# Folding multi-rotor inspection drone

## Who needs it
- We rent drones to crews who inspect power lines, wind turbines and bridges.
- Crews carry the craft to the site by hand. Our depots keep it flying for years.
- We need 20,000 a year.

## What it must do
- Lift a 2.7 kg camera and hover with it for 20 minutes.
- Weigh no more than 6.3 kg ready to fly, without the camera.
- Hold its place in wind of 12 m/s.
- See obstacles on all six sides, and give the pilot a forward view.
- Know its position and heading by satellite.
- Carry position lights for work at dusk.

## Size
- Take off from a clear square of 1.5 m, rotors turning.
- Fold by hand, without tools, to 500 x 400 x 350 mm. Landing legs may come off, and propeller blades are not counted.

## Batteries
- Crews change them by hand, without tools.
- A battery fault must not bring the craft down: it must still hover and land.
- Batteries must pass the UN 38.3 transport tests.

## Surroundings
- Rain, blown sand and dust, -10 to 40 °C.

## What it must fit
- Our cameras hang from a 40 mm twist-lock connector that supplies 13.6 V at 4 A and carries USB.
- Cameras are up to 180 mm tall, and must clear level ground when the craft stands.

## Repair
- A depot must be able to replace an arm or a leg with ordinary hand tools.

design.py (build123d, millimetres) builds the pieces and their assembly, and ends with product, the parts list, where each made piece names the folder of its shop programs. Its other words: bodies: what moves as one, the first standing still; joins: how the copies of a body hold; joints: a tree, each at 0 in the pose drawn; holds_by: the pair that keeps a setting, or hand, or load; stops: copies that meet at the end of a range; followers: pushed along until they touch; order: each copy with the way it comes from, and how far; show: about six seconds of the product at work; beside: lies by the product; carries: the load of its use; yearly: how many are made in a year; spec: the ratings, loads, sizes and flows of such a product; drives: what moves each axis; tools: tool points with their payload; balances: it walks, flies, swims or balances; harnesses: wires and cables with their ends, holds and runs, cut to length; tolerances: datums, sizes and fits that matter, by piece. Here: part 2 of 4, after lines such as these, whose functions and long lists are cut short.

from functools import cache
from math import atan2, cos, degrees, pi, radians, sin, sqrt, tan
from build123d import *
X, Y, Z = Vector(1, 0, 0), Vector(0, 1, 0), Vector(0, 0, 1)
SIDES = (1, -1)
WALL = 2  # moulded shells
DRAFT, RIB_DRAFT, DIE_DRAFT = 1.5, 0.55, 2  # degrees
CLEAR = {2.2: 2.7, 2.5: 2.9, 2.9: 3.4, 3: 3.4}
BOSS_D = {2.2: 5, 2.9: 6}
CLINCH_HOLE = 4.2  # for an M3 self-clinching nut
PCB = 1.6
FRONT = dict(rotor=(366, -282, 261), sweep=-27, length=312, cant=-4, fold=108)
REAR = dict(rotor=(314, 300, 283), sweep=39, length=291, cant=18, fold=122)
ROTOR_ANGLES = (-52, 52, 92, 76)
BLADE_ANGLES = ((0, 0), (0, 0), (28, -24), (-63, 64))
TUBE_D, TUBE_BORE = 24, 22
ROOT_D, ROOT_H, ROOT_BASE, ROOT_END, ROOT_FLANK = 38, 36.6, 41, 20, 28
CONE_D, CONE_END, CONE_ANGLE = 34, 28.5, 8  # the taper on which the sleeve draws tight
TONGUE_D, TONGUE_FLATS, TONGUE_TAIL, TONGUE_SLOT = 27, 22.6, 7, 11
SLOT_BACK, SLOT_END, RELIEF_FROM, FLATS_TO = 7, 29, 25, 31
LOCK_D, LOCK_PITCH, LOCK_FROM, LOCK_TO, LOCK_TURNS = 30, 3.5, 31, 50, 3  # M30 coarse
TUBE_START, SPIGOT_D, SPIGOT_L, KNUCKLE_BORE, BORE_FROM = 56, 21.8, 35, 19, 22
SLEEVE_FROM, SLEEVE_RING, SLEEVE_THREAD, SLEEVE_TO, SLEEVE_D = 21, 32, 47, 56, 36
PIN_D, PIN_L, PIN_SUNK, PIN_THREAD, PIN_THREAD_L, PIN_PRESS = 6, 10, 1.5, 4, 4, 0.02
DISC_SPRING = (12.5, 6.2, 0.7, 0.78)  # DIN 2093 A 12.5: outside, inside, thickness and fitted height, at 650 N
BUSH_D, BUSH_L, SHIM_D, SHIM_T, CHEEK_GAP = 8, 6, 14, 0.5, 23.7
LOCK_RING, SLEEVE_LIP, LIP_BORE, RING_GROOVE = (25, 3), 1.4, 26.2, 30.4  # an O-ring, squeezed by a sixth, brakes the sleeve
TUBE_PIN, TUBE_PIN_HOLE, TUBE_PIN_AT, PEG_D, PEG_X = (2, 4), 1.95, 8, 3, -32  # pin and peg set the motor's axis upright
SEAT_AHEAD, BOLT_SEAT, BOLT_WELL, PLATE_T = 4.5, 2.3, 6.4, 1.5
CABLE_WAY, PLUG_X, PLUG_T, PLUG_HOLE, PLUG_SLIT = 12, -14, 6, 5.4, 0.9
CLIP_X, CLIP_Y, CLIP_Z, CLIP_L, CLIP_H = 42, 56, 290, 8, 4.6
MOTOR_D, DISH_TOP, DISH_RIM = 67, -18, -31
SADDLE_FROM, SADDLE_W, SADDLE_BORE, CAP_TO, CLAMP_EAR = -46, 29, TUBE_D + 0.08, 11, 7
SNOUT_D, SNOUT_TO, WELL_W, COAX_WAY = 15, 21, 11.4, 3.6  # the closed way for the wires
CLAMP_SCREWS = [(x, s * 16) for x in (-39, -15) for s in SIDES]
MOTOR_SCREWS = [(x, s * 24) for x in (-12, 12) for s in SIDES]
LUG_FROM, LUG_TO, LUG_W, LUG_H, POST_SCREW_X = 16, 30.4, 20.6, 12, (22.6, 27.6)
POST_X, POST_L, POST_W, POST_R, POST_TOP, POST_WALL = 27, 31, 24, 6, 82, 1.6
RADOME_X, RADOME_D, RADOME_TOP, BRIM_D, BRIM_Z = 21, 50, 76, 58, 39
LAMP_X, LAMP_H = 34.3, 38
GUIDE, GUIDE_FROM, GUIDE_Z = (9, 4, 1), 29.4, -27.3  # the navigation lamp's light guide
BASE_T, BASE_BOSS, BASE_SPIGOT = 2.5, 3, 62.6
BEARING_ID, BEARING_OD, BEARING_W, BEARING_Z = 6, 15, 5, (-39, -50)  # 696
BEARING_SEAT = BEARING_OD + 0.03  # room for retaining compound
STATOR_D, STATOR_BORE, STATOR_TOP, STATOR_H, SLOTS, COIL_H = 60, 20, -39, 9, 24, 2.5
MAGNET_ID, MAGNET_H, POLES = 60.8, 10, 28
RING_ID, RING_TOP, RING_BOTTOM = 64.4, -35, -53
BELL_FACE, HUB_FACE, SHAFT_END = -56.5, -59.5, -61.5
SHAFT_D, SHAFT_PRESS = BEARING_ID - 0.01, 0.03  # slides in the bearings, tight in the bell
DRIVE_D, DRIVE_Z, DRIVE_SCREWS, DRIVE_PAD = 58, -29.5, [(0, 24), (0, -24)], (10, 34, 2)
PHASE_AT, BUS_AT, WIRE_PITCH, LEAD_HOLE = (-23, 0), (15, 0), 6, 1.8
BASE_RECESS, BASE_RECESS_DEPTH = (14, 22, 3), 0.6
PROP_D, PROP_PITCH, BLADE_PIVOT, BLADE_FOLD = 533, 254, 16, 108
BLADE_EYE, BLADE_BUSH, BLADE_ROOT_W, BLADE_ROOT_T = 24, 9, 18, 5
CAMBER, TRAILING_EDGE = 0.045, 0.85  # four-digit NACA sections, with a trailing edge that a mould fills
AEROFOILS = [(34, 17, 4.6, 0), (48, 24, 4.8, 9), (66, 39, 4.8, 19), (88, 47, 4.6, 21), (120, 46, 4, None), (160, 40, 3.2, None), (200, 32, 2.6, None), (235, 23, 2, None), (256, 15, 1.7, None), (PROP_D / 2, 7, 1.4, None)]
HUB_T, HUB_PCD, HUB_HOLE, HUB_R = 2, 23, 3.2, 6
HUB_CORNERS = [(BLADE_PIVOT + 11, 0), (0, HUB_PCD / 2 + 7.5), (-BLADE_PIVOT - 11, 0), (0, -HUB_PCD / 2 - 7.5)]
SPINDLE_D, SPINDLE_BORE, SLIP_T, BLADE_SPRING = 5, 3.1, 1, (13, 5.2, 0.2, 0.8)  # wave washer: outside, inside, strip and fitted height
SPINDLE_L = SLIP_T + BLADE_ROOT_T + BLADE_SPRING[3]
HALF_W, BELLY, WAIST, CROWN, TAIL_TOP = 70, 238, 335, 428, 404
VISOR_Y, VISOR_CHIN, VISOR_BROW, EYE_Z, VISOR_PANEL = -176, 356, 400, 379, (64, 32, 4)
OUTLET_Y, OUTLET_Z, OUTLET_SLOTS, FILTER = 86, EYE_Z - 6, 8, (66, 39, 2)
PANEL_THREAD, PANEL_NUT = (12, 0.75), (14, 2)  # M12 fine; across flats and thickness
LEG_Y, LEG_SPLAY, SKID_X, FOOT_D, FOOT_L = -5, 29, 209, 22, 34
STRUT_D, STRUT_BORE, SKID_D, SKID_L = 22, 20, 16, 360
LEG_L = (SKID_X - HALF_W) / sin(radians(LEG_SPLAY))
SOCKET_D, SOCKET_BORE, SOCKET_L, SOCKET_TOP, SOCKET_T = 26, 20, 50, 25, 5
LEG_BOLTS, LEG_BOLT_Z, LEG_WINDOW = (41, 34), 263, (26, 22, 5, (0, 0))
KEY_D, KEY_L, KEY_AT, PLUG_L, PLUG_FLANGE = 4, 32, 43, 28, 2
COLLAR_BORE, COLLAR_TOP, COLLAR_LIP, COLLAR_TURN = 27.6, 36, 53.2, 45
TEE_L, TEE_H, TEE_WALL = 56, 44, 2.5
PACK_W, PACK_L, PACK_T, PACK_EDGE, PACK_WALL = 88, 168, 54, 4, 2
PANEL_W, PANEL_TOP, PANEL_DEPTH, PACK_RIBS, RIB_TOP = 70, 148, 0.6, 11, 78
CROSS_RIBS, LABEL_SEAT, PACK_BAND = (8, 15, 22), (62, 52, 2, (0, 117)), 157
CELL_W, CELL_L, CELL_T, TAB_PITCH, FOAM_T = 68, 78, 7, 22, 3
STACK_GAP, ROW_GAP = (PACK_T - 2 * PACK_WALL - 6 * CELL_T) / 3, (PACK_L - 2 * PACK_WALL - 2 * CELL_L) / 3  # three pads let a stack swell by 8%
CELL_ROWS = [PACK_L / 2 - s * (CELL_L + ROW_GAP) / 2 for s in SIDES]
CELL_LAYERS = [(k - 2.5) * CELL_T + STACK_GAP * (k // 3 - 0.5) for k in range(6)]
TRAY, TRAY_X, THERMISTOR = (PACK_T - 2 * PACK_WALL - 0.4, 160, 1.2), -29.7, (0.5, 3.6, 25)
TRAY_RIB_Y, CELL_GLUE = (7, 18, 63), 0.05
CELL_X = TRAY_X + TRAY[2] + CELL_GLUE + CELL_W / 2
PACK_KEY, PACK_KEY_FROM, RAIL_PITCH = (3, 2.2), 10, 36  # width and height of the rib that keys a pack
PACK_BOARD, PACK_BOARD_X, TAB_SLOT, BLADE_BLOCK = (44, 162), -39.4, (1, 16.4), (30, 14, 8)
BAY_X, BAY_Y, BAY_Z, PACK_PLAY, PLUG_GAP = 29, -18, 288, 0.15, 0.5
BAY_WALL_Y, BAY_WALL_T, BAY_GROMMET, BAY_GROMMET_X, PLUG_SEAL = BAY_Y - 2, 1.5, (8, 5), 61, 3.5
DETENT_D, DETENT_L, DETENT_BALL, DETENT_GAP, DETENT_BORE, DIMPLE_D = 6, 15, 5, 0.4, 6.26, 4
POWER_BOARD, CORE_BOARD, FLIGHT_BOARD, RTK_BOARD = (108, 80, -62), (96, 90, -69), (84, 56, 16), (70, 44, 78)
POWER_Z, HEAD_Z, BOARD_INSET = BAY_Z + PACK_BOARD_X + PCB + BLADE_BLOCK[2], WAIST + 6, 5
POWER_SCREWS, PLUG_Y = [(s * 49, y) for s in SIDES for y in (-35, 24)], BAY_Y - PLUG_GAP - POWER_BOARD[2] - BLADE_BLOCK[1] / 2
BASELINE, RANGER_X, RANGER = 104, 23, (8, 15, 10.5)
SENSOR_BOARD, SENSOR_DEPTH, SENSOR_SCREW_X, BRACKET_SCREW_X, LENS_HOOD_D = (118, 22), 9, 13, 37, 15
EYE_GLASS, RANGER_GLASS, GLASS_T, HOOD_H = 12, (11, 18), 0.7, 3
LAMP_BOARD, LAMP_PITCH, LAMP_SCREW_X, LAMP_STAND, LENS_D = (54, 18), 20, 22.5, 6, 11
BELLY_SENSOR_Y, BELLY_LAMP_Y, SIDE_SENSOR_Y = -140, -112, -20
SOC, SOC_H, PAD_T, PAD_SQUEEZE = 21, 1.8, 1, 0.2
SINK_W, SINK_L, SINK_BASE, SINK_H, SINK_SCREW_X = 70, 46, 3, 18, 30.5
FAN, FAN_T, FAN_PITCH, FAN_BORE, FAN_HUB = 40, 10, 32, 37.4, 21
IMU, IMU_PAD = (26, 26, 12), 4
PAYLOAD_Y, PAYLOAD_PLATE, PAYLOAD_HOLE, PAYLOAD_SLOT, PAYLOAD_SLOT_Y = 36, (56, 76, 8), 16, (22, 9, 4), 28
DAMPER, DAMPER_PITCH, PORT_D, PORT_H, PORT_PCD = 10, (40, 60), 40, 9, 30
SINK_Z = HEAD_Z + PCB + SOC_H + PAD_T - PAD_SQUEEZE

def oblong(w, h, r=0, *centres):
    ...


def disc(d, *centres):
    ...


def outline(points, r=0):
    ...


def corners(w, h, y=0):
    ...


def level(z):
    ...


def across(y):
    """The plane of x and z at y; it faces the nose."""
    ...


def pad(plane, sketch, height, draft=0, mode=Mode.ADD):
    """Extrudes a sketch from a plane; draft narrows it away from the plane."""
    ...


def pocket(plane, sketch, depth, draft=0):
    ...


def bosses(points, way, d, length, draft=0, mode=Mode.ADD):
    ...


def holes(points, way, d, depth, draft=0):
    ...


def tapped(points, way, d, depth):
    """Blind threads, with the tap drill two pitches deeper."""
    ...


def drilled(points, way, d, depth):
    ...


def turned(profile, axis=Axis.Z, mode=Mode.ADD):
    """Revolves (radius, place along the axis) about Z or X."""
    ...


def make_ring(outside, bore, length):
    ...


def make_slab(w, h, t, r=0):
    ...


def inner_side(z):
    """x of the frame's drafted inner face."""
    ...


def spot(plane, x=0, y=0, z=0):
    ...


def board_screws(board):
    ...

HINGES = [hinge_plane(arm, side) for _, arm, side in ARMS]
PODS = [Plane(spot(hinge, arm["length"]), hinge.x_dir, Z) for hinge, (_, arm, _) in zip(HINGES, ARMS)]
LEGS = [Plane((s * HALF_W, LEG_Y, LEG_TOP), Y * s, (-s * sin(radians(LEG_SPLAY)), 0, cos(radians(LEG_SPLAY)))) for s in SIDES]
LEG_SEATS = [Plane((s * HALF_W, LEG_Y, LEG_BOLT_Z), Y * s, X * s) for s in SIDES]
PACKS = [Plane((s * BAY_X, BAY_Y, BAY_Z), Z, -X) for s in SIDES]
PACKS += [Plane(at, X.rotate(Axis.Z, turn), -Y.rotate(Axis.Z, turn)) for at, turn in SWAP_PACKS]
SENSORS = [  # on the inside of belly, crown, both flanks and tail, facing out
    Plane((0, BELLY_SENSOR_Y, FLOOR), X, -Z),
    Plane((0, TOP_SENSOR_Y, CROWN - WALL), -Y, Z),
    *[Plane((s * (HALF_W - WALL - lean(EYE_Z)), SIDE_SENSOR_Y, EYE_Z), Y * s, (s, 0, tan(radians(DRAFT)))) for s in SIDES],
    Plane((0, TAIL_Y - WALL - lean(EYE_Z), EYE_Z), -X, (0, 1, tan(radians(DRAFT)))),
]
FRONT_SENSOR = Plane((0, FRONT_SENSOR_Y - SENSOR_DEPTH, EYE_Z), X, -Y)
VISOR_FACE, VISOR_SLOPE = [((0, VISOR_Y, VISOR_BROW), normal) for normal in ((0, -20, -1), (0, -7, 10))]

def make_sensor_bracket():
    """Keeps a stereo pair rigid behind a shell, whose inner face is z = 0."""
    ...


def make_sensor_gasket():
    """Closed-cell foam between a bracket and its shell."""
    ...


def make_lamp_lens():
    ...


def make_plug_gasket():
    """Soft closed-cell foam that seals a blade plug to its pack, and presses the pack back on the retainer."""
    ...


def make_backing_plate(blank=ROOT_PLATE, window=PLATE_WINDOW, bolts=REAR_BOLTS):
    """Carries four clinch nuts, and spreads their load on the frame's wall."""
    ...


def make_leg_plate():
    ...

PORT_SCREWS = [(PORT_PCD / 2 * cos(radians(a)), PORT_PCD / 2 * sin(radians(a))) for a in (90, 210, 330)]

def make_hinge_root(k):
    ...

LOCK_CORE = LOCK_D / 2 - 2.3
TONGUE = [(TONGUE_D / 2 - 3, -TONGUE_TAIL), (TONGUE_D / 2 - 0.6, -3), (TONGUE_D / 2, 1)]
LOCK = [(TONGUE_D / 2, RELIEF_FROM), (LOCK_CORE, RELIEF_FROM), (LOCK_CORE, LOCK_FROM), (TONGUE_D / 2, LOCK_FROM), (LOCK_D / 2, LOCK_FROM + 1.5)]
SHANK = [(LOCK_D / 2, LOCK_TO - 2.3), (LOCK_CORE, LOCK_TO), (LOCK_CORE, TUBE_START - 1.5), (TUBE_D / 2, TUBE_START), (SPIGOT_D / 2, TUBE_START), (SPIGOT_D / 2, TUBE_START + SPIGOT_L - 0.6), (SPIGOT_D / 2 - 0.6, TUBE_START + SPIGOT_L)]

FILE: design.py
def make_knuckle():
    """The arm's end: tongue, lock thread and bonding spigot."""
    bore = KNUCKLE_BORE / 2
    with BuildPart() as knuckle:
        turned([(0, -TONGUE_TAIL), *TONGUE, *LOCK, *SHANK, (bore, TUBE_START + SPIGOT_L), (bore, BORE_FROM), (0, BORE_FROM - bore * tan(radians(20)))], Axis.X)
        tail = Plane.YZ.offset(-TONGUE_TAIL)
        pocket(tail, oblong(40, 10, 0, *[(0, s * (TONGUE_FLATS / 2 + 5)) for s in SIDES]), TONGUE_TAIL + FLATS_TO)
        pocket(tail, oblong(40, TONGUE_SLOT, TONGUE_SLOT / 2 - 0.02, (20 - SLOT_BACK, 0)), TONGUE_TAIL + SLOT_END)
        holes([Z * -TONGUE_D], Z, PIN_THREAD, 2 * TONGUE_D)
        for s in SIDES:
            holes([Z * s * TONGUE_FLATS / 2], Z * -s, PIN_D, PIN_SUNK)
        holes([X * (TUBE_START + TUBE_PIN_AT)], Y, TUBE_PIN_HOLE, TUBE_D)
    return knuckle.part


def sleeve_moulding():
    mouth, throat = [CONE_D / 2 - (x - ROOT_END) * tan(radians(CONE_ANGLE)) for x in (SLEEVE_FROM, SLEEVE_RING)]
    with BuildPart() as sleeve:
        turned([(mouth, SLEEVE_FROM), (ROOT_D / 2, SLEEVE_FROM), (ROOT_D / 2 - 0.3, SLEEVE_RING), (SLEEVE_D / 2, SLEEVE_RING + 2), (SLEEVE_D / 2 - 0.4, SLEEVE_TO - 5), (LOCK_D / 2 + 1.4, SLEEVE_TO),
                (LOCK_CORE + 0.1, SLEEVE_TO), (LOCK_CORE, SLEEVE_THREAD), (LOCK_CORE + 0.2, SLEEVE_RING), (throat, SLEEVE_RING)])
        bosses([Vector(SLEEVE_D / 2 - 0.8, 0, SLEEVE_RING).rotate(Axis.Z, a) for a in range(15, 360, 30)], Z, 2.9, 17, RIB_DRAFT)  # grip ribs
    return sleeve.part


def make_lock_sleeve():
    with BuildPart() as sleeve:
        add(sleeve_moulding())
        holes([Z * SLEEVE_RING], Z, LOCK_D, SLEEVE_THREAD - SLEEVE_RING)
        holes([Z * SLEEVE_THREAD], Z, RING_GROOVE, SLEEVE_TO - SLEEVE_LIP - SLEEVE_THREAD)
        holes([Z * SLEEVE_TO], -Z, LIP_BORE, SLEEVE_LIP)
    return sleeve.part


def make_arm_tube(arm):
    """In its pod's frame. Of the two pin holes, one serves a right arm and one a left; glue fills the other."""
    start, cant = TUBE_START - arm["length"], radians(arm["cant"])
    with BuildPart() as tube:
        bosses([X * start], X, TUBE_D, -start)
        holes([X * start], X, TUBE_BORE, -start)
        holes([X * PEG_X], -Z, PEG_D, TUBE_D)
        for s in SIDES:
            holes([X * (start + TUBE_PIN_AT)], Vector(0, s * cos(cant), sin(cant)), TUBE_PIN[0], TUBE_D)
    return tube.part


def make_cable_plug():
    """Goes round the threaded harness by its slit, which shuts as it is pushed into the tube's mouth."""
    r = TUBE_BORE / 2
    with BuildPart() as plug:
        turned([(PLUG_HOLE / 2, 0), (r - 0.6, 0), (r + 0.1, 1.5), (r + 0.2, PLUG_T), (PLUG_HOLE / 2 - 0.06, PLUG_T)])
        pocket(level(PLUG_T), oblong(PLUG_SLIT, TUBE_D, 0, (0, TUBE_D / 2)), -PLUG_T, -RIB_DRAFT)
    return plug.part


# Pod

POST_SCREW_Z = DISH_TOP + LUG_H / 2
DISH_ROOF = DISH_TOP - WALL
GUIDE_FACE = Plane((POST_X + POST_L / 2 - 0.12, 0, GUIDE_Z), Y, X)


def saddle_room():
    """The tube's seat and the wires' way beyond it, half in the mount and half in the cap."""
    r, well, coax = SADDLE_BORE / 2, WELL_W / 2, COAX_WAY / 2
    turned([(0, SADDLE_FROM - 2), (r, SADDLE_FROM - 2), (r, CAP_TO - 2.5), (well, CAP_TO - 2.2), (well, SNOUT_TO - 2.1), (coax, SNOUT_TO - 1.9), (coax, SNOUT_TO + 1), (0, SNOUT_TO + 1)], Axis.X, Mode.SUBTRACT)


def saddle_cores():
    """Hollow the saddle from below."""
    with BuildPart() as cores:
        pad(level(DISH_ROOF), oblong(32, 25, 3, (-11.5, 0)), 11, DIE_DRAFT)
        pad(level(DISH_ROOF), oblong(9, 25, 3, (SADDLE_FROM + 6.5, 0)), 11, DIE_DRAFT)
        holes([X * SADDLE_FROM], X, SADDLE_W - 0.6, CAP_TO - SADDLE_FROM)
    return cores.part


def mount_casting():
    r = MOTOR_D / 2
    with BuildPart() as mount:
        turned([(0, DISH_RIM), (r, DISH_RIM), (r + 0.3, DISH_ROOF), (r + 0.2, DISH_TOP), (0, DISH_TOP)])
        fillet(mount.edges().filter_by(GeomType.CIRCLE).sort_by(Axis.Z)[-1], 1.6)
        # saddle: a closed half pipe on the dish, with a snout that reaches into the post
        pad(Plane.XY, oblong(CAP_TO - 0.3 - SADDLE_FROM, SADDLE_W, 2, ((CAP_TO - 0.3 + SADDLE_FROM) / 2, 0)), DISH_ROOF, -DRAFT)
        pad(Plane.XY, oblong(SNOUT_TO, SNOUT_D, 2, (SNOUT_TO / 2, 0)), DISH_ROOF, -DRAFT)
        pad(Plane.XY, disc(7, *CLAMP_SCREWS), DISH_ROOF, -DRAFT)
        pad(level(DISH_TOP - 1), oblong(LUG_TO - LUG_FROM, LUG_W, 2, ((LUG_FROM + LUG_TO) / 2, 0)), LUG_H + 1, 1)
        pocket(level(DISH_TOP + LUG_H), oblong(6, 10, 1.5, (LUG_TO - 5.4, 0)), -LUG_H, DIE_DRAFT)
        for z in (DISH_TOP, DISH_RIM):  # flat seat for the lamp cover
            pad(level(DISH_ROOF), oblong(5.8, POST_W, 1, (LAMP_X - 3, 0)), z - DISH_ROOF, 1)
        pocket(level(DISH_RIM), disc(MOTOR_D - 2 * WALL), DISH_ROOF - DISH_RIM, 3)
        pad(level(DISH_RIM + BASE_BOSS), disc(6.6, *[(f * x, f * y) for x, y in MOTOR_SCREWS for f in (1, 1.1)]), DISH_ROOF - DISH_RIM - BASE_BOSS, -DIE_DRAFT)
        pocket(level(DISH_RIM), oblong(10, GUIDE[0] + 0.8, 0, (r, 0)), 6, DIE_DRAFT)  # passes the light guide
        add(saddle_cores(), mode=Mode.SUBTRACT)
        saddle_room()
        pocket(Plane.XY, oblong(SNOUT_TO - 3, WELL_W + 0.2, 2, (SNOUT_TO / 2 - 0.2, 0)), DISH_ROOF, DIE_DRAFT)  # the wires' well
        bosses([(PEG_X, 0, -SADDLE_BORE / 2)], Z, PEG_D - 0.02, 1.6, DIE_DRAFT)
    return mount.part


def make_motor_mount():
    with BuildPart() as mount:
        add(mount_casting())
        tapped([(x, y, 0) for x, y in CLAMP_SCREWS], -Z, 3, 8)
        holes([(x, y, DISH_TOP) for x, y in MOTOR_SCREWS], -Z, CLEAR[3], DISH_TOP - DISH_RIM)
        holes([(x, -LUG_W, POST_SCREW_Z) for x in POST_SCREW_X], Y, 2.5, 2 * LUG_W)
    return mount.part


def make_clamp_cap():
    r, snout = SADDLE_W / 2, SNOUT_D / 2
    with BuildPart() as cap:
        hoops = [p for x in sorted({x for x, _ in CLAMP_SCREWS}) for p in ((r, x + 5), (r + 1.6, x + 5.6), (r + 1.6, x + 8), (r, x + 8.6))]
        turned([(0, SADDLE_FROM), (r + 1.6, SADDLE_FROM + 0.5), (r + 1.6, SADDLE_FROM + 2.4), (r, SADDLE_FROM + 3), *hoops, (r, CAP_TO - 0.5), (snout, CAP_TO - 0.2), (snout, SNOUT_TO - 0.3), (0, SNOUT_TO)], Axis.X)
        split(bisect_by=Plane.XY)
        pad(Plane.XY, oblong(7.6, 2 * CLAMP_SCREWS[0][1] + 7.6, 3.6, *{(x, 0) for x, _ in CLAMP_SCREWS}), CLAMP_EAR, DIE_DRAFT)
        saddle_room()
        holes([(x, y, 0) for x, y in CLAMP_SCREWS], Z, CLEAR[3] + 0.4, CLAMP_EAR, DIE_DRAFT)
    return cap.part


def post_form(inset):
    rows = [(DISH_TOP, POST_X, POST_L, POST_W, POST_R), (16, POST_X, POST_L - 1.2, POST_W - 1.2, POST_R), (24, POST_X + 1, 24, 20, 7), (POST_TOP - 2, POST_X + 3, 16, 14, 6), (POST_TOP, POST_X + 3, 12.5, 10.5, 4.5)]
    with BuildPart() as form:
        loft([level(z) * oblong(l - 2 * inset, w - 2 * inset, r - inset, (x, 0)) for z, x, l, w, r in rows[:4 if inset else 5]], ruled=True)
    return form.part


def post_openings():
    """The notch for the mount's snout and the four screw holes of a post or mast."""
    pocket(Plane.YZ.offset(CAP_TO - 2), oblong(SNOUT_D + 1.2, SNOUT_D + 0.6 - 2 * DISH_TOP, SNOUT_D / 2 + 0.3, (0, DISH_TOP)), 7.5)
    holes([(x, -POST_W, POST_SCREW_Z) for x in POST_SCREW_X], Y, CLEAR[2.5], 2 * POST_W)


def make_antenna_post():
    with BuildPart() as post:
        add(post_form(0))
        add(post_form(POST_WALL), mode=Mode.SUBTRACT)
        post_openings()
    return post.part


def mast_form(inset):
    rows = [(DISH_TOP, POST_X, POST_L, POST_W, POST_R), (16 + inset / 2, POST_X, POST_L + 1, POST_W + 1, POST_R), (25 + inset / 2, RADOME_X + 2.5, 42.6, 40, 19),
            (31 + inset / 2, RADOME_X, 48.4, 48.4, 23.7), (BRIM_Z - 2.5 + inset / 2, RADOME_X, BRIM_D - 0.2, BRIM_D - 0.2, 28.4), (BRIM_Z, RADOME_X, BRIM_D, BRIM_D, 28.5)]
    with BuildPart() as form:
        loft([level(z) * oblong(l - 2 * inset, w - 2 * inset, r - inset, (x, 0)) for z, x, l, w, r in rows], ruled=True)
    return form.part


def make_antenna_mast():
    with BuildPart() as mast:
        add(mast_form(0))
        add(mast_form(POST_WALL), mode=Mode.SUBTRACT)
        post_openings()
    return mast.part


def make_radome():
    r, brim, high = RADOME_D / 2, BRIM_D / 2, RADOME_TOP - BRIM_Z
    with BuildPart() as radome:
        turned([(0, 0), (brim, 0), (brim - 0.1, 1.4), (r, 3.4), (r - 3.5, high), (0, high)])
        fillet(radome.edges().filter_by(GeomType.CIRCLE).sort_by(Axis.Z)[-1], 4)
        with BuildPart(mode=Mode.SUBTRACT) as room:
            turned([(0, 0), (r + 0.3 - POST_WALL, 0), (r - 3.4 - POST_WALL, high - POST_WALL), (0, high - POST_WALL)])
            fillet(room.edges().filter_by(GeomType.CIRCLE).sort_by(Axis.Z)[-1], 4 - POST_WALL)
    return radome.part


def lamp_cover_form(inset):
    tip = POST_X + POST_L / 2
    with BuildSketch() as plan:
        add(oblong(tip - LAMP_X - 2 * inset, POST_W - 2 * inset, 0, ((tip + LAMP_X) / 2, 0)))
        fillet(plan.vertices().group_by(Axis.X)[-1], 5 - inset)
    with BuildPart() as form:
        pad(level(DISH_TOP), plan.sketch, inset - LAMP_H, 1)
    return form.part


def make_lamp_cover():
    with BuildPart() as cover:
        add(lamp_cover_form(0))
        chamfer(cover.edges().group_by(Axis.Z)[0], 0.6)
        add(lamp_cover_form(1.4), mode=Mode.SUBTRACT)
        pocket(GUIDE_FACE.offset(1), oblong(GUIDE[0] + 0.1, GUIDE[1] + 0.1, GUIDE[2]), -12, RIB_DRAFT)
    return cover.part


def make_light_guide():
    """Leads the light of a drive's red and green lamps out through the cover."""
    with BuildPart() as guide:
        pad(Plane.XY, oblong(*GUIDE), GUIDE_FROM - GUIDE_FACE.origin.X, RIB_DRAFT)
        pad(Plane.XY, oblong(GUIDE[0] + 2.4, GUIDE[1] + 2.4, 2.2), 1.2, 30)
    return guide.part


# Motor

BASE_UNDER, BEARING_TOP = DISH_RIM - BASE_T, BEARING_Z[0] + BEARING_W


def base_casting():
    r, seat, end = MOTOR_D / 2, STATOR_BORE / 2, BEARING_Z[1] - 0.5
    with BuildPart() as base:
        turned([(6, DISH_RIM), (BASE_SPIGOT / 2 - 1.6, DISH_RIM), (BASE_SPIGOT / 2 - 1.4, DISH_RIM + 1.2), (BASE_SPIGOT / 2 - 0.2, DISH_RIM + 1.2), (BASE_SPIGOT / 2, DISH_RIM), (r, DISH_RIM), (r - 0.1, BASE_UNDER),
                (seat + 2.4, BASE_UNDER), (seat + 1.6, BASE_UNDER - 1), (seat + 1.4, STATOR_TOP - 0.5), (seat + 0.7, STATOR_TOP - 0.5), (seat + 0.35, end), (BEARING_OD / 2 - 0.5, end)])
        pad(level(DISH_RIM), disc(6.8, *MOTOR_SCREWS), BASE_BOSS, 3)
        pad(level(DISH_RIM), disc(5.4, *DRIVE_SCREWS), DRIVE_Z - DISH_RIM, 3)
        pocket(level(DISH_RIM), oblong(7, 20, 3, PHASE_AT), -BASE_T, 3)
        pocket(level(DISH_RIM), oblong(6, 12, 2, BUS_AT), -1, 3)  # clears the supply wires' solder
        pocket(level(DISH_RIM), oblong(*BASE_RECESS), -BASE_RECESS_DEPTH, 3)  # clears the bus capacitors under the drive
    return base.part


def make_motor_base():
    with BuildPart() as base:
        add(base_casting())
        seat, low = STATOR_BORE / 2 - 0.02, BEARING_Z[1]
        turned([(0, BEARING_TOP), (BEARING_SEAT / 2, BEARING_TOP), (BEARING_SEAT / 2, low + 0.3), (BEARING_SEAT / 2 + 0.3, low), (seat - 0.4, low), (seat, low + 0.4), (seat, STATOR_TOP), (seat + 4, STATOR_TOP), (seat + 4, low - 2), (0, low - 2)], mode=Mode.SUBTRACT)
        holes([(x, y, BASE_UNDER) for x, y in MOTOR_SCREWS], Z, 3, 8)
        holes([(x, y, BASE_UNDER) for x, y in DRIVE_SCREWS], Z, 2.5, 8)
    return base.part


HUB_SCREWS = [(0, s * HUB_PCD / 2) for s in SIDES]
PIVOTS = [(s * BLADE_PIVOT, 0) for s in SIDES]
BELL_TOP, BELL_WEB = BEARING_Z[1], BELL_FACE + 2.4


def bell_casting():
    r, spigot, top = MOTOR_D / 2, RING_ID / 2, BELL_TOP + 0.5
    with BuildPart() as bell:
        turned([(0, BELL_FACE), (r - 1.5, BELL_FACE), (r - 0.1, BELL_FACE + 1.4), (r, RING_BOTTOM + 0.4), (spigot + 0.5, RING_BOTTOM + 0.4), (spigot + 0.35, top), (spigot - 1.8, top), (spigot - 2.2, BELL_WEB), (5.4, BELL_WEB), (4, top), (0, top)])
        pad(level(BELL_FACE), oblong(13, HUB_PCD + 8, 6), HUB_FACE - BELL_FACE, 3)
        with BuildSketch(mode=Mode.PRIVATE) as windows:
            with PolarLocations(0, 6):
                add(outline([(17.5, -6), (26.5, -10.5), (26.5, 10.5), (17.5, 6)], 2.5))
        pocket(level(BELL_WEB), windows.sketch, BELL_FACE - BELL_WEB, 4)
        holes([Z * top], -Z, BEARING_ID - 0.7, top - HUB_FACE, DIE_DRAFT)
    return bell.part


def make_motor_bell():
    with BuildPart() as bell:
        add(bell_casting())
        spigot = RING_ID / 2 - 0.02
        turned([(0, BELL_TOP), (spigot - 0.4, BELL_TOP), (spigot, BELL_TOP - 0.4), (spigot, RING_BOTTOM), (spigot + 4, RING_BOTTOM), (spigot + 4, BELL_TOP + 2), (0, BELL_TOP + 2)], mode=Mode.SUBTRACT)
        holes([Z * HUB_FACE], Z, SHAFT_D - SHAFT_PRESS, 12)
        holes([(x, y, HUB_FACE) for x, y in HUB_SCREWS], Z, 3, 8)
    return bell.part


def make_rotor_ring():
    return make_ring(MOTOR_D, RING_ID, RING_TOP - RING_BOTTOM)


BEARING_SPACER = (BEARING_OD - 0.1, 13, BEARING_Z[0] - BEARING_Z[1] - BEARING_W)
SHAFT_SPACER = (8, BEARING_ID + 0.1, BEARING_SPACER[2])


def make_bearing_spacer():
    return make_ring(*BEARING_SPACER)


def make_shaft_spacer():
    return make_ring(*SHAFT_SPACER)


SHAFT_L, SHAFT_TAP = BEARING_TOP - 0.3 - SHAFT_END, 7  # ends short, so that its screw clamps the inner rings


def make_motor_shaft():
    with BuildPart() as shaft:
        extrude(disc(SHAFT_D), SHAFT_L)
        chamfer(shaft.edges().filter_by(GeomType.CIRCLE), 0.3)
        tapped([Z * SHAFT_L], -Z, 3, SHAFT_TAP)
    return shaft.part


# Propeller

def make_hub_plate():
    with BuildPart() as plate:
        with BuildSketch():
            add(outline(HUB_CORNERS, HUB_R))
            Circle(BEARING_ID / 2 + 0.1, mode=Mode.SUBTRACT)
            add(disc(HUB_HOLE, *PIVOTS, *HUB_SCREWS), mode=Mode.SUBTRACT)
        extrude(amount=HUB_T)
    return plate.part


def make_blade_spindle():
    return make_ring(SPINDLE_D, SPINDLE_BORE, SPINDLE_L)


def aerofoil(r, chord, thick, angle):
    """The upper and lower points of a section, from the leading edge back; outboard angles follow the pitch."""
    camber = CAMBER * chord * (1 if angle is None else min(angle / 19, 1))
    angle = atan2(PROP_PITCH, 2 * pi * r) if angle is None else radians(angle)
    sides = [], []
    for u in [(k / 10) ** 2 for k in range(11)]:
        half = 5 * thick * (0.2969 * sqrt(u) - 0.126 * u - 0.3516 * u ** 2 + 0.2843 * u ** 3 - 0.1036 * u ** 4) + TRAILING_EDGE / 2 * u ** 2
        for points, s in zip(sides, SIDES):
            points.append(Vector(r - BLADE_PIVOT, (0.5 - u) * chord * cos(angle), (0.5 - u) * chord * sin(angle) + 4 * camber * u * (1 - u) + s * half))
    return sides


def make_blade(spin=1):
    """Anticlockwise blade, or with spin -1 its mirror image."""
    sections = []
    for upper, lower in [aerofoil(*row) for row in AEROFOILS]:
        points = upper[::-1] + lower[1:]
        sections.append(Face(Wire([Edge.make_spline(points, parameters=list(range(len(points)))), Edge.make_line(lower[-1], upper[-1])])))
    with BuildPart() as blade:
        loft(sections)
        reach = AEROFOILS[0][0] - BLADE_PIVOT + 4
        with BuildSketch(level(-BLADE_ROOT_T / 2)):
            Circle(BLADE_EYE / 2)
            add(oblong(reach, BLADE_ROOT_W, 0, (reach / 2, 0)))
            Circle(BLADE_BUSH / 2 + 0.03, mode=Mode.SUBTRACT)
        extrude(amount=BLADE_ROOT_T)
        if spin < 0:
            mirror(about=Plane.XZ, mode=Mode.REPLACE)
    return blade.part


# Legs: z runs up the strut, from where its axis meets the body's side

LEG_SEAT = Plane(LEGS[0].location.inverse() * LEG_SEATS[0].location)


def socket_casting():
    with BuildPart() as socket:
        bosses([Z * -SOCKET_L], Z, SOCKET_D, SOCKET_L + 30, -0.8)
        w, h, slip = LEG_BOLTS[0] + 10, LEG_BOLTS[1] + 20, SOCKET_T / tan(radians(LEG_SPLAY))
        loft([LEG_SEAT * oblong(w + 1.5, h, 5, (0, 4)), LEG_SEAT.offset(SOCKET_T) * oblong(w, h - 2, 5, (0, 4 - slip))])
        split(bisect_by=LEG_SEAT)
        split(bisect_by=level(SOCKET_TOP), keep=Keep.BOTTOM)
        holes([Z * -SOCKET_L], Z, SOCKET_BORE - 0.7, SOCKET_L + 30, 1)
    return socket.part


def make_leg_socket():
    with BuildPart() as socket:
        add(socket_casting())
        holes([Z * -SOCKET_L], Z, SOCKET_BORE, PLUG_L + 0.5)
        drilled([Z * -SOCKET_L], Z, SOCKET_BORE - 0.3, PLUG_L + 1)
        holes([(-SOCKET_D, 0, -KEY_AT)], X, KEY_D - PIN_PRESS, 2 * SOCKET_D)
        holes([spot(LEG_SEAT, *p) for p in corners(*LEG_BOLTS)], LEG_SEAT.z_dir, CLEAR[3], SOCKET_T)
    return socket.part


STRUT_TOP = SOCKET_L + PLUG_FLANGE
LEG_PLUG = [(SOCKET_BORE / 2 - 1, PLUG_L), (SOCKET_BORE / 2 - 0.04, PLUG_L - 1), (SOCKET_BORE / 2 - 0.04, 0), (SOCKET_D / 2, 0), (SOCKET_D / 2, -PLUG_FLANGE),
            (STRUT_BORE / 2 - 0.1, -PLUG_FLANGE), (STRUT_BORE / 2 - 0.1, 0.5 - PLUG_FLANGE - SPIGOT_L), (STRUT_BORE / 2 - 0.6, -PLUG_FLANGE - SPIGOT_L)]
PLUG_BORE, KEY_SLOT = 16, PLUG_L - SOCKET_L + KEY_AT + KEY_D / 2 + 0.5


def make_leg_plug():
    with BuildPart() as plug:
        turned([(PLUG_BORE / 2, PLUG_L), *LEG_PLUG, (PLUG_BORE / 2, LEG_PLUG[-1][1])])
        pocket(level(PLUG_L), oblong(40, KEY_D + 0.1), -KEY_SLOT)
    return plug.part


def collar_windows():
    """The two slots in which the key's ends travel a quarter turn."""
    half = (KEY_L - 1 + KEY_D) / 2 * sin(radians(COLLAR_TURN))
    with BuildPart() as windows:
        for s in SIDES:
            out = X * s
            pad(Plane(Z * -(KEY_AT + 0.2) + out * 3, Z.cross(out), out), oblong(2 * half - 0.2, KEY_D + 0.3, 0.5), 40, -RIB_DRAFT)
    return windows.part


def make_leg_collar():
    r, ring, low = COLLAR_BORE / 2, -KEY_AT - KEY_D, -COLLAR_LIP - 2.4
    with BuildPart() as collar:
        turned([(r + 0.2, -COLLAR_TOP), (r + 4.2, -COLLAR_TOP), (r + 4, ring), (r + 2.6, ring - 0.6), (r + 2.2, low + 1), (r + 1.2, low), (STRUT_D / 2 + 0.2, low), (STRUT_D / 2 + 0.25, -COLLAR_LIP), (r - 0.1, -COLLAR_LIP)])
        pocket(level(-COLLAR_TOP).rotated((0, 0, COLLAR_TURN)), oblong(KEY_D + 0.8, KEY_L + 0.8, 0.6), COLLAR_TOP - KEY_AT, 1)
        add(collar_windows(), mode=Mode.SUBTRACT)
    return collar.part


STRUT_FOOT = SKID_D / 2 + 2


def make_skid_tee():
    with BuildPart() as tee:
        r = STRUT_D / 2 + TEE_WALL
        turned([(0, 0), (r - 4, 0), (r, STRUT_FOOT), (r, TEE_H - 1), (r - 1, TEE_H), (0, TEE_H)])
        bosses([X * -TEE_L / 2], X, SKID_D + 2 * TEE_WALL, TEE_L)
        for s in SIDES:
            holes([(0, 0, 0)], X * s, SKID_D + 0.16, TEE_L / 2, -0.5)
        holes([Z * STRUT_FOOT], Z, STRUT_D + 0.16, TEE_H, -0.5)
    return tee.part


def make_foot():
    r = FOOT_D / 2
    with BuildPart() as foot:
        turned([(SKID_D / 2, 0), (r - 1.2, 0), (r, 4), (r, FOOT_L), (0, FOOT_L), (0, FOOT_L - 3), (SKID_D / 2, FOOT_L - 3)])
        fillet(foot.edges().filter_by(GeomType.CIRCLE).sort_by(Axis.Z)[-1], 4)
    return foot.part


# Packs

BLADE_X, BUTTON_X, BUTTON_D = PACK_BOARD_X + PCB + BLADE_BLOCK[2] / 2, PACK_BOARD_X + 7, 8
PLUNGER_D, PLUNGER_Z, PLUNGER_TRAVEL = 3.5, BUTTON_X - PACK_BOARD_X - PCB, 0.3
BUTTON_Y, CELL_MIDDLE, FORK_Y, FORK_T = PACK_L - PACK_WALL - 0.4, sum(CELL_ROWS) / 2, (10, 157), 1.5
SWITCH_Y, SOCKET_Y, NOTCH_Y = [y - PACK_L / 2 for y in (BUTTON_Y - 1, BLADE_BLOCK[1] / 2, CELL_MIDDLE)]  # on the board


@cache
def pack_form(inset):
    with BuildPart() as form:
        pad(Plane.XY, oblong(PACK_W - 2 * inset, PACK_L - 2 * inset, 6 - inset, (0, PACK_L / 2)), PACK_T / 2 - inset, 1)
        chamfer(form.edges().group_by(Axis.Z)[-1], PACK_EDGE - 0.6 * inset)
    return form.part


def make_pack_shell(hand=1):
    """Half a case, welded ultrasonically to the other. Hand 1 has the tongue; hand -1 is its mirror image with the rebate."""
    with BuildPart() as ribs:
        # two forks hold the board's edge, and a rib in its notch takes the plug's push
        pad(level(PACK_BOARD[0] / 2 - FORK_T), oblong(9, FORK_T, 0, *[(PACK_BOARD_X, y) for y in (*FORK_Y, CELL_MIDDLE)]), 8, -RIB_DRAFT)
        pocket(level(PACK_BOARD[0] / 2 + 0.1), oblong(PCB + 0.2, 4, 0, *[(PACK_BOARD_X + PCB / 2, y) for y in FORK_Y]), -3, -1)
        pad(level(TRAY[0] / 2 - 4), oblong(1.3, TRAY[1] - 8, 0, (TRAY_X - 0.69, PACK_L / 2)), 6, -RIB_DRAFT)  # the cell tray's ledge
        add(pack_form(PACK_WALL / 2), mode=Mode.INTERSECT)
    with BuildPart() as shell:
        add(pack_form(0))
        add(pack_form(PACK_WALL), mode=Mode.SUBTRACT)
        add(ribs.part)
        face, pitch = level(PACK_T / 2), PANEL_W / (PACK_RIBS + 1)
        with BuildSketch(face):
            add(oblong(PANEL_W, PANEL_TOP + 4, 3, (0, PANEL_TOP / 2 - 2)))
            add(oblong(2.6, RIB_TOP + 4, 1.2, *[((k - PACK_RIBS // 2) * pitch, RIB_TOP / 2 - 2) for k in range(PACK_RIBS)]), mode=Mode.SUBTRACT)
            add(oblong(PANEL_W, 1.6, 0, *[(0, y) for y in CROSS_RIBS]), mode=Mode.SUBTRACT)
        extrude(amount=-PANEL_DEPTH, mode=Mode.SUBTRACT)
        pocket(face, oblong(*LABEL_SEAT), -PANEL_DEPTH - 0.1)
        pocket(face, oblong(PACK_W, 1, 0, (0, PACK_BAND)), -PANEL_DEPTH)
        if hand > 0:
            pad(Plane.XY, oblong(PACK_KEY[1] + 0.6, PACK_L - 2 * PACK_KEY_FROM, 0.4, (0.3 - (PACK_W + PACK_KEY[1]) / 2, PACK_L / 2)), PACK_KEY[0], 1)
        with BuildSketch(level(0 if hand > 0 else 1)):
            for inset, mode in ((1 if hand > 0 else 0.95, Mode.ADD), (PACK_WALL + (0 if hand > 0 else 1), Mode.SUBTRACT)):
                add(oblong(PACK_W - 2 * inset, PACK_L - 2 * inset, 6 - inset, (0, PACK_L / 2)), mode=mode)
        extrude(amount=-1, mode=Mode.ADD if hand > 0 else Mode.SUBTRACT)
        pocket(level(-2), oblong(BLADE_BLOCK[2] + 0.8, 8, 0, (BLADE_X, 0)), BLADE_BLOCK[0] / 2 + 2.2, 1)
        holes([(BUTTON_X, PACK_L - 4, 0)], Y, BUTTON_D + 0.4, 5)
        if hand < 0:
            mirror(about=Plane.XY, mode=Mode.REPLACE)
    return shell.part


def make_pack_button():
    """Translucent key over the gauge's switch and lamps."""
    r = BUTTON_D / 2
    with BuildPart() as button:
        turned([(0, 0.5), (PLUNGER_D / 2 + 0.02, 0.5), (PLUNGER_D / 2 + 0.02, -1), (r + 1.2, -1), (r + 1.2, 0), (r, 0), (r - 0.1, 2.7), (r - 0.6, 3.1), (0, 3.1)])
    return button.part


def make_cell_pad():
    return make_slab(CELL_W - 6, CELL_L - 6, FOAM_T, 3)


def make_edge_pad():
    return make_slab(CELL_W - 6, 6 * CELL_T, FOAM_T, 3)


TABS = [(z, y + (s * TAB_PITCH - PACK_L) / 2) for z in CELL_LAYERS for y in CELL_ROWS for s in SIDES]  # on board and tray
THERMISTOR_AT = ((THERMISTOR[0] - STACK_GAP) / 2, CELL_ROWS[0] - PACK_L / 2)
THERMISTOR_LEGS, THERMISTOR_HOLE = [(0, s * 0.9) for s in SIDES], 0.8

def make_cell_tray():
    """The cells stand on it, clear of the board, with their tabs through its slots."""
    ribs = [(0, s * y) for s in SIDES for y in TRAY_RIB_Y]
    with BuildPart() as tray:
        pad(Plane.XY, oblong(*TRAY[:2], 2), TRAY[2], 1)
        pad(Plane.XY, oblong(TRAY[0] - 9, TRAY[2], 0.3, *ribs), -4, 1)
        pocket(Plane.XY, oblong(1.4, TAB_SLOT[1] + 2.4, 0.3, *TABS), TRAY[2], -10)
        pocket(Plane.XY, oblong(1.4, THERMISTOR[1] + 0.4, 0.3, THERMISTOR_AT), TRAY[2], -10)
    return tray.part


# Boards

def bare_board(size, screws=(), hole=3.2, leads=None):
    with BuildPart() as board:
        with BuildSketch():
            RectangleRounded(*size[:2], 2)
            if leads:
                add(leads, mode=Mode.SUBTRACT)
            if screws:
                add(disc(hole, *screws), mode=Mode.SUBTRACT)
        extrude(amount=PCB)
    return board.part


def make_power_board():
    return bare_board(POWER_BOARD, POWER_SCREWS, leads=disc(LEAD_HOLE, *[(s * BAY_X + x, PLUG_Y) for s in SIDES for x, _ in BLADE_PINS]))


def make_flight_board():
    return bare_board(FLIGHT_BOARD, board_screws(FLIGHT_BOARD))


def make_rtk_board():
    return bare_board(RTK_BOARD, board_screws(RTK_BOARD))


def make_sensor_board():
    return bare_board(SENSOR_BOARD, [(s * SENSOR_SCREW_X, 0) for s in SIDES], 2.4)


def make_lamp_board():
    return bare_board(LAMP_BOARD, [(s * LAMP_SCREW_X, 0) for s in SIDES], 2.4)


def make_pack_board():
    slots = oblong(*TAB_SLOT, 0.45, *TABS)
    legs = disc(THERMISTOR_HOLE, *[(THERMISTOR_AT[0], THERMISTOR_AT[1] + y) for _, y in THERMISTOR_LEGS])
    notches = oblong(2 * FORK_T + 1, FORK_T + 0.2, 0.5, *[(s * PACK_BOARD[0] / 2, NOTCH_Y) for s in SIDES])
    return bare_board(PACK_BOARD, leads=[slots, legs, notches, disc(LEAD_HOLE, *[(x, SOCKET_Y) for x, _ in BLADE_PINS])])


def make_core_board():
    with BuildPart() as board:
        add(bare_board(CORE_BOARD, board_screws(CORE_BOARD)))
        holes([(s * SINK_SCREW_X, 0, 0) for s in SIDES], Z, BOSS_D[2.9] + 1, PCB)
    return board.part


def make_drive_board():
    with BuildPart() as board:
        with BuildSketch():
            Circle(DRIVE_D / 2)
            add(disc(8.4, *MOTOR_SCREWS), mode=Mode.SUBTRACT)
            add(disc(2.7, *DRIVE_SCREWS), mode=Mode.SUBTRACT)
            for middle, count in ((PHASE_AT, 3), (BUS_AT, 2)):
                with Locations(middle), GridLocations(0, WIRE_PITCH, 1, count):
                    Circle(LEAD_HOLE / 2, mode=Mode.SUBTRACT)
        extrude(amount=PCB)
    return board.part


def make_drive_pad():
    """Gap filler under a drive's transistors, squeezed between board and motor base."""
    return make_slab(*DRIVE_PAD, 2)


def make_chip_pad():
    return make_slab(SOC - 1, SOC - 1, PAD_T, 1)


def make_imu_damper():
    return make_slab(*IMU[:2], IMU_PAD, 3)


# Bought parts

HEADS = {("button", 2.5): (4.7, 1.4), ("button", 3): (5.7, 1.65), ("cap", 3): (5.5, 3), ("pan", 2.2): (4.2, 1.8), ("pan", 2.9): (5.5, 2.4)}  # ISO 7380, 4762, 7049


@cache
def make_screw(kind, d, length):
    r, k = HEADS[kind, d][0] / 2, HEADS[kind, d][1]
    tip = 0.8 * d if kind == "pan" else 0.12 * d
    with BuildPart() as screw:
        turned([(0, k), (r, k), (r, 0), (d / 2, 0), (d / 2, tip - length), (0.1 * d if kind == "pan" else d / 2 - tip, -length), (0, -length)])
        fillet(screw.edges().filter_by(GeomType.CIRCLE).sort_by(Axis.Z)[-1], {"button": 0.85, "cap": 0.1, "pan": 0.5}[kind] * k)
        with BuildSketch(level(k)):
            if kind == "pan":
                Rectangle(0.9 * d, 0.22 * d)
                Rectangle(0.22 * d, 0.9 * d)
            else:
                RegularPolygon(d * (0.48 if kind == "cap" else 0.38), 6)
        extrude(amount=-0.6 * k, mode=Mode.SUBTRACT)
    return screw.part


def make_shoulder_screw(d, length, thread_d, thread_l, head_d, head_h):
    top = length + head_h
    with BuildPart() as screw:
        turned([(0, top), (head_d / 2 - 0.4, top), (head_d / 2, top - 0.4), (head_d / 2, length), (d / 2 - 0.01, length), (d / 2 - 0.01, 0), (thread_d / 2, 0), (thread_d / 2, 0.4 - thread_l), (thread_d / 2 - 0.4, -thread_l), (0, -thread_l)])
        with BuildSketch(level(top)):
            RegularPolygon(d / 4, 6, major_radius=False)
        extrude(amount=-2, mode=Mode.SUBTRACT)
    return screw.part


def make_disc_spring():
    outside, inside, t, high = DISC_SPRING
    with BuildPart() as spring:
        turned([(outside / 2, 0), (outside / 2, t), (inside / 2, high), (inside / 2, high - t)])
    return spring.part


def make_wave_washer():
    outside, inside, t, high = BLADE_SPRING
    turns = [radians(10 * k) for k in range(36)]
    rims = [Edge.make_spline([Vector(d / 2 * cos(a), d / 2 * sin(a), (high - t) / 2 * (1 + cos(3 * a))) for a in turns], periodic=True) for d in (inside, outside)]
    with BuildPart() as washer:
        extrude(Face.make_surface_from_curves(*rims), t, dir=Z)
    return washer.part


def make_clinch_nut():
    with BuildPart() as nut:
        turned([(1.5, -0.9), (CLINCH_HOLE / 2, -0.9), (CLINCH_HOLE / 2, 0), (3.15, 0), (3.15, 1.5), (1.5, 1.5)])
    return nut.part


def make_detent_body():
    r, bore = DETENT_D / 2, DETENT_BALL / 2 + 0.03
    with BuildPart() as body:
        turned([(0, -DETENT_L), (r - 0.4, -DETENT_L), (r, 0.4 - DETENT_L), (r, 0), (bore - 0.22, 0), (bore, -0.6), (bore, 1 - DETENT_L), (0, 1 - DETENT_L)])
    return body.part


def make_detent_ball():
    """Seated in a 90 degree dimple."""
    with BuildPart() as ball:
        with Locations((0, 0, DETENT_GAP + DIMPLE_D / 2 - DETENT_BALL / sqrt(2))):
            Sphere(DETENT_BALL / 2)
    return ball.part


def make_thermistor():
    with BuildPart() as thermistor:
        extrude(oblong(*THERMISTOR[:2]), THERMISTOR[2])
        pad(Plane.XY, oblong(0.4, 0.6, 0, *THERMISTOR_LEGS), -PCB - 0.6)
    return thermistor.part


def make_lock_nut():
    with BuildPart() as nut:
        with BuildSketch():
            RegularPolygon(2.75, 6, major_radius=False)
        extrude(amount=2.4)
        bosses([Z * 2.4], Z, 5.2, 1.6, 14)
        Hole(1.5)
    return nut.part


def make_dowel(d, length):
    with BuildPart() as pin:
        extrude(disc(d), length)
        chamfer(pin.edges().filter_by(GeomType.CIRCLE), d / 10)
    return pin.part


def make_o_ring(bore, cord):
    with BuildPart() as ring:
        Torus((bore + cord) / 2, cord / 2)
    return ring.part


def make_outer_race():
    with BuildPart() as race:
        r = BEARING_OD / 2
        turned([(4.5, 0.3), (6.3, 0.3), (6.3, 0), (r, 0), (r, BEARING_W), (6.3, BEARING_W), (6.3, BEARING_W - 0.3), (4.5, BEARING_W - 0.3)])
    return race.part


def make_stator():
    with BuildPart() as stator:
        with BuildSketch():
            Circle(STATOR_D / 2)
            with PolarLocations(STATOR_D / 2 - 5, SLOTS, 180 / SLOTS):
                Rectangle(12, 1.2, mode=Mode.SUBTRACT)
            with PolarLocations(14.2, 6):
                Circle(2.4, mode=Mode.SUBTRACT)
            Circle(STATOR_BORE / 2, mode=Mode.SUBTRACT)
        extrude(amount=-STATOR_H)
        with BuildSketch(level(COIL_H)):
            with PolarLocations(STATOR_D / 2 - 6.5, SLOTS):
                Rectangle(9, 4.4)
        extrude(amount=-STATOR_H - 2 * COIL_H)
    return stator.part


def make_magnet_ring():
    with BuildPart() as magnets:
        with BuildSketch():
            Circle(RING_ID / 2 - 0.04)
            Circle(MAGNET_ID / 2, mode=Mode.SUBTRACT)
            with PolarLocations(MAGNET_ID / 2, POLES):
                Rectangle(2, 1.2, mode=Mode.SUBTRACT)
        extrude(amount=MAGNET_H)
    return magnets.part


def make_cell():
    """Pouch cell with its two tabs."""
    with BuildPart() as cell:
        Box(CELL_W, CELL_L, CELL_T)
        reach = CELL_X - CELL_W / 2 - PACK_BOARD_X - PCB
        with Locations(*[(-(CELL_W + reach) / 2, s * TAB_PITCH / 2) for s in SIDES]):
            Box(reach, TAB_SLOT[1] + 2, 0.4)
            with Locations((-PCB, 0)):
                Box(reach, TAB_SLOT[1] - 0.6, 0.4)
    return cell.part


BLADE_PINS = [(x, BLADE_BLOCK[2] / 2) for x in (-11, -7, -2, 2, 7, 11)]


def make_blade_socket():
    with BuildPart() as socket:
        extrude(oblong(*BLADE_BLOCK[:2], 0, (0, BLADE_BLOCK[1] / 2)), BLADE_BLOCK[2])
        pocket(across(0), oblong(0.8, 5.8, 0, *BLADE_PINS), -9)
        pocket(across(0), oblong(2, 7, 0, *BLADE_PINS), -1, 30)
    return socket.part


def make_blade_plug():
    with BuildPart() as plug:
        extrude(oblong(*BLADE_BLOCK[:2], 0, (0, -BLADE_BLOCK[1] / 2)), BLADE_BLOCK[2])
        pad(across(0), oblong(0.8, 5, 0, *BLADE_PINS), -7.5)
        pad(across(7.5), oblong(0.8, 5, 0, *BLADE_PINS), -1, 15)
    return plug.part


def make_gauge_switch():
    """Right-angle tactile switch, its plunger toward +y."""
    with BuildPart() as switch:
        extrude(oblong(6, 3.5, 0, (0, -2.75)), PLUNGER_Z + 2.4)
        holes([Z * PLUNGER_Z], -Y, PLUNGER_D, 3 + PLUNGER_TRAVEL)
    return switch.part


def make_gauge_plunger():
    with BuildPart() as plunger:
        bosses([(0, 1.5, PLUNGER_Z)], -Y, PLUNGER_D, 4.5)
    return plunger.part


def make_camera(base, high, lens, length):
    with BuildPart() as camera:
        extrude(oblong(base, base, 1), high)
        bosses([Z * high], Z, lens, length - high)
        holes([Z * length], -Z, lens - 2, 0.8, 50)
    return camera.part


def make_eye_glass():
    with BuildPart() as glass:
        extrude(disc(EYE_GLASS), GLASS_T)
    return glass.part


def make_ranger():
    with BuildPart() as ranger:
        extrude(oblong(*RANGER[:2], 1), RANGER[2])
        holes([(0, s * RANGER[1] / 4, RANGER[2]) for s in SIDES], -Z, 5, 0.6)
    return ranger.part


HELIX_SOCKET = (-6, 0, -2.2)  # U.FL


def make_rtk_antenna():
    with BuildPart() as antenna:
        turned([(0, -1), (RADOME_D / 2 + 1, -1), (RADOME_D / 2 + 1, 0), (16, 0), (16, 28), (0, 28)])
        bosses([HELIX_SOCKET], Z, 2, 1.5)
    return antenna.part


def make_panel_unit(socket):
    """Sealed 12 mm panel button, or USB-C socket."""
    with BuildPart() as unit:
        turned([(0, 1.6), (7, 1.6), (8, 0), (6, 0), (6, -12), (0, -12)])
        if socket:
            pocket(level(1.6), oblong(8.4, 2.6, 1.2), -7)
        else:
            bosses([Z * 1.6], Z, 9, 0.6, 30)
    return unit.part


def make_panel_nut():
    with BuildPart() as nut:
        with BuildSketch():
            RegularPolygon(PANEL_NUT[0] / 2, 6, major_radius=False)
            Circle(PANEL_THREAD[0] / 2, mode=Mode.SUBTRACT)
        extrude(amount=PANEL_NUT[1])
    return nut.part


def make_fan_frame():
    with BuildPart() as frame:
        with BuildSketch():
            RectangleRounded(FAN, FAN, 3.4)
            Circle(FAN_BORE / 2, mode=Mode.SUBTRACT)
            add(disc(3.5, *corners(FAN_PITCH, FAN_PITCH)), mode=Mode.SUBTRACT)
        extrude(amount=FAN_T)
        with BuildSketch():
            Circle(FAN_HUB / 2)
            Rectangle(FAN - 1, 3)
            Rectangle(3, FAN - 1)
        extrude(amount=2)
        bosses([Z * 2], Z, 6, 5)
    return frame.part


def make_fan_rotor():
    with BuildPart() as rotor:
        bosses([Z * 2.4], Z, FAN_HUB, FAN_T - 3)
        holes([Z * 2.4], Z, 6.1, 4.6)
        with Locations((0, 0, 6)):
            with PolarLocations(FAN_HUB / 2 + 3, 7):
                Box(8.4, 9, 0.8, rotation=(38, 0, 0))
    return rotor.part


def make_damper():
    with BuildPart() as damper:
        r = DAMPER / 2
        turned([(1.5, 0), (r, 0), (r, 1.5), (r - 1, r), (r, DAMPER - 1.5), (r, DAMPER), (1.5, DAMPER), (1.5, DAMPER - 4.5), (0, DAMPER - 4.5), (0, 4.5), (1.5, 4.5)])
    return damper.part


def make_camera_port():
    with BuildPart() as port:
        r = PORT_D / 2
        turned([(0, 0), (r, 0), (r, 1 - PORT_H), (r - 1, -PORT_H), (r - 9, -PORT_H), (r - 9, -4), (0, -4)])
        with Locations((0, 0, -PORT_H)):
            with PolarLocations(r - 9, 3, 30):
                Box(5, 7, 6, mode=Mode.SUBTRACT)
        holes(PORT_SCREWS, -Z, 3, 7)
    return port.part


def make_cable_clip():
    with BuildPart() as clip:
        with BuildSketch():
            Circle(4)
            add(oblong(1.2, 10, 0, (CLIP_H - 0.6, 0)))
            Circle(2.8, mode=Mode.SUBTRACT)
            add(oblong(4, 1.2, 0, (-3, 0)), mode=Mode.SUBTRACT)
        extrude(amount=CLIP_L / 2, both=True)
    return clip.part


def make_grommet(hole, bore, panel):
    r = hole / 2
    with BuildPart() as grommet:
        turned([(bore / 2, -1.5), (r + 1.5, -1.5), (r + 1.5, 0), (r, 0), (r, panel), (r + 0.8, panel), (r - 0.1, panel + 1.5), (bore / 2, panel + 1.5)])
    return grommet.part


# Places

def at(plane, x=0, y=0, z=0, way=Z):
    """A place in a plane's frame, with the piece's z along way."""
    return plane.location * Plane((x, y, z), Y if abs(way.X) else X, way).location


def moved(plane, x=0, y=0, z=0, turn=0):
    return Plane(spot(plane, x, y, z), plane.x_dir.rotate(Axis((0, 0, 0), plane.z_dir), turn), plane.z_dir)


def nut_place(seat, x, y, sheet=PLATE_T):
    """On the plate behind a seat."""
    return at(seat, x, y, inner_side(spot(seat, x, y).Z) - sheet - HALF_W, -Z)


def edge_pads(pack):
    """Before, between and behind the two stacks, and over each."""
    gaps = [PACK_L / 2 + k * (CELL_L + ROW_GAP) for k in (-1, 0, 1)]
    over = (CELL_X + CELL_W / 2 + PACK_W / 2 - PACK_WALL) / 2
    return [*[at(pack, CELL_X, y - FOAM_T / 2, 0, Y) for y in gaps], *[at(pack, over - FOAM_T / 2, y, 0, X) for y in CELL_ROWS]]


BODY = Plane.XY
UNDERSIDES = [Plane(h.origin, h.x_dir, h.z_dir if h.z_dir.Z < 0 else -h.z_dir) for h in HINGES]  # z toward the sprung end of each hinge
SPINDLE_Z = HUB_FACE - HUB_T - SPINDLE_L
ROTORS = [Plane(pod.origin, X.rotate(Axis.Z, angle), Z) for pod, angle in zip(PODS, ROTOR_ANGLES)]
BLADES = [[moved(rotor, x, y, SPINDLE_Z + BLADE_SPRING[3] + BLADE_ROOT_T / 2, turn + angle) for (x, y), turn, angle in zip(PIVOTS, (0, 180), angles)] for rotor, angles in zip(ROTORS, BLADE_ANGLES)]
ALL_SENSORS = [*SENSORS, FRONT_SENSOR]
PACK_BOARDS = [Plane(spot(pack, PACK_BOARD_X, PACK_L / 2), -pack.z_dir, pack.x_dir) for pack in PACKS]
POWER, CORE, FLIGHT, RTK = [moved(BODY, 0, board[2], z) for board, z in ((POWER_BOARD, POWER_Z), (CORE_BOARD, HEAD_Z), (FLIGHT_BOARD, HEAD_Z), (RTK_BOARD, HEAD_Z))]
COOLER = moved(BODY, 0, CORE_BOARD[2], SINK_Z + SINK_H)
PAYLOAD = moved(BODY, 0, PAYLOAD_Y, BELLY - DAMPER - HUB_T)
FILTERS = [moved(Plane(VISOR_SLOPE[0], X, VISOR_SLOPE[1]), 0, 22.2, -WALL), *[moved(side, s * (OUTLET_Y - SIDE_SENSOR_Y), OUTLET_Z - EYE_Z) for s, side in zip(SIDES, SENSORS[2:4])]]
DIPOLE, DIPOLE_X, DIPOLE_Z = (8, 52, 0.8), LUG_TO, DISH_TOP + 27  # only its foot lies on the metal lug

if __name__ == "__main__":
    roots = [make_hinge_root(k) for k in range(4)]
    backing_plate, leg_plate, knuckle, sleeve = make_backing_plate(), make_leg_plate(), make_knuckle(), make_lock_sleeve()
    bush, shim, hinge_pin = make_ring(BUSH_D, PIN_D + 0.03, BUSH_L), make_ring(SHIM_D, PIN_D + 0.2, SHIM_T), make_shoulder_screw(PIN_D, PIN_L, PIN_THREAD, PIN_THREAD_L, 13, 2.5)
    disc_spring, hinge_washer, lock_ring, tube_pin, clinch_nut = make_disc_spring(), make_ring(12, 6.4, 1.5), make_o_ring(*LOCK_RING), make_dowel(*TUBE_PIN), make_clinch_nut()
    front_tube, rear_tube, light_guide = make_arm_tube(FRONT), make_arm_tube(REAR), make_light_guide()
    cable_plug, mount, cap, lamp_cover = make_cable_plug(), make_motor_mount(), make_clamp_cap(), make_lamp_cover()
    post, mast, radome, rtk_antenna, dipole = make_antenna_post(), make_antenna_mast(), make_radome(), make_rtk_antenna(), make_slab(*DIPOLE)
    base, stator, magnets, rotor_ring, bell, shaft = make_motor_base(), make_stator(), make_magnet_ring(), make_rotor_ring(), make_motor_bell(), make_motor_shaft()
    outer_race, inner_race, spacer, shaft_washer = make_outer_race(), make_ring(8.9, BEARING_ID, BEARING_W), make_bearing_spacer(), make_ring(9, 3.2, 0.8)
    shaft_spacer, drive_board, drive_pad = make_shaft_spacer(), make_drive_board(), make_drive_pad()
    hub_plate, spindle, slip_washer, lock_nut = make_hub_plate(), make_blade_spindle(), make_ring(10, 5.3, SLIP_T), make_lock_nut()
    blade_ccw, blade_cw, blade_bush, blade_spring = make_blade(1), make_blade(-1), make_ring(BLADE_BUSH, SPINDLE_D + 0.04, BLADE_ROOT_T), make_wave_washer()
    socket, leg_key, leg_plug, collar, o_ring = make_leg_socket(), make_dowel(KEY_D, KEY_L), make_leg_plug(), make_leg_collar(), make_o_ring(STRUT_D, 1.5)
    strut, tee, skid, foot = make_ring(STRUT_D, STRUT_BORE, LEG_L - STRUT_TOP - STRUT_FOOT), make_skid_tee(), make_ring(SKID_D, SKID_D - 2, SKID_L), make_foot()
    pack_shell, pack_lid, pack_button, pack_board, cell, cell_pad = make_pack_shell(1), make_pack_shell(-1), make_pack_button(), make_pack_board(), make_cell(), make_cell_pad()
    blade_socket, blade_plug, gauge_switch, gauge_plunger = make_blade_socket(), make_blade_plug(), make_gauge_switch(), make_gauge_plunger()
    cell_tray, edge_pad, thermistor, plug_gasket, bay_grommet = make_cell_tray(), make_edge_pad(), make_thermistor(), make_plug_gasket(), make_grommet(*BAY_GROMMET, BAY_WALL_T)
    sensor_gasket, eye_glass, ranger_glass = make_sensor_gasket(), make_eye_glass(), make_slab(*RANGER_GLASS, GLASS_T, 1)
    bracket, sensor_board, camera, ranger = make_sensor_bracket(), make_sensor_board(), make_camera(12, 4, 8, 10), make_ranger()
    lamp_board, lens, damper, cable_clip = make_lamp_board(), make_lamp_lens(), make_damper(), make_cable_clip()
    small_tapper, tapper = make_screw("pan", 2.2, 6.5), make_screw("pan", 2.9, 8)
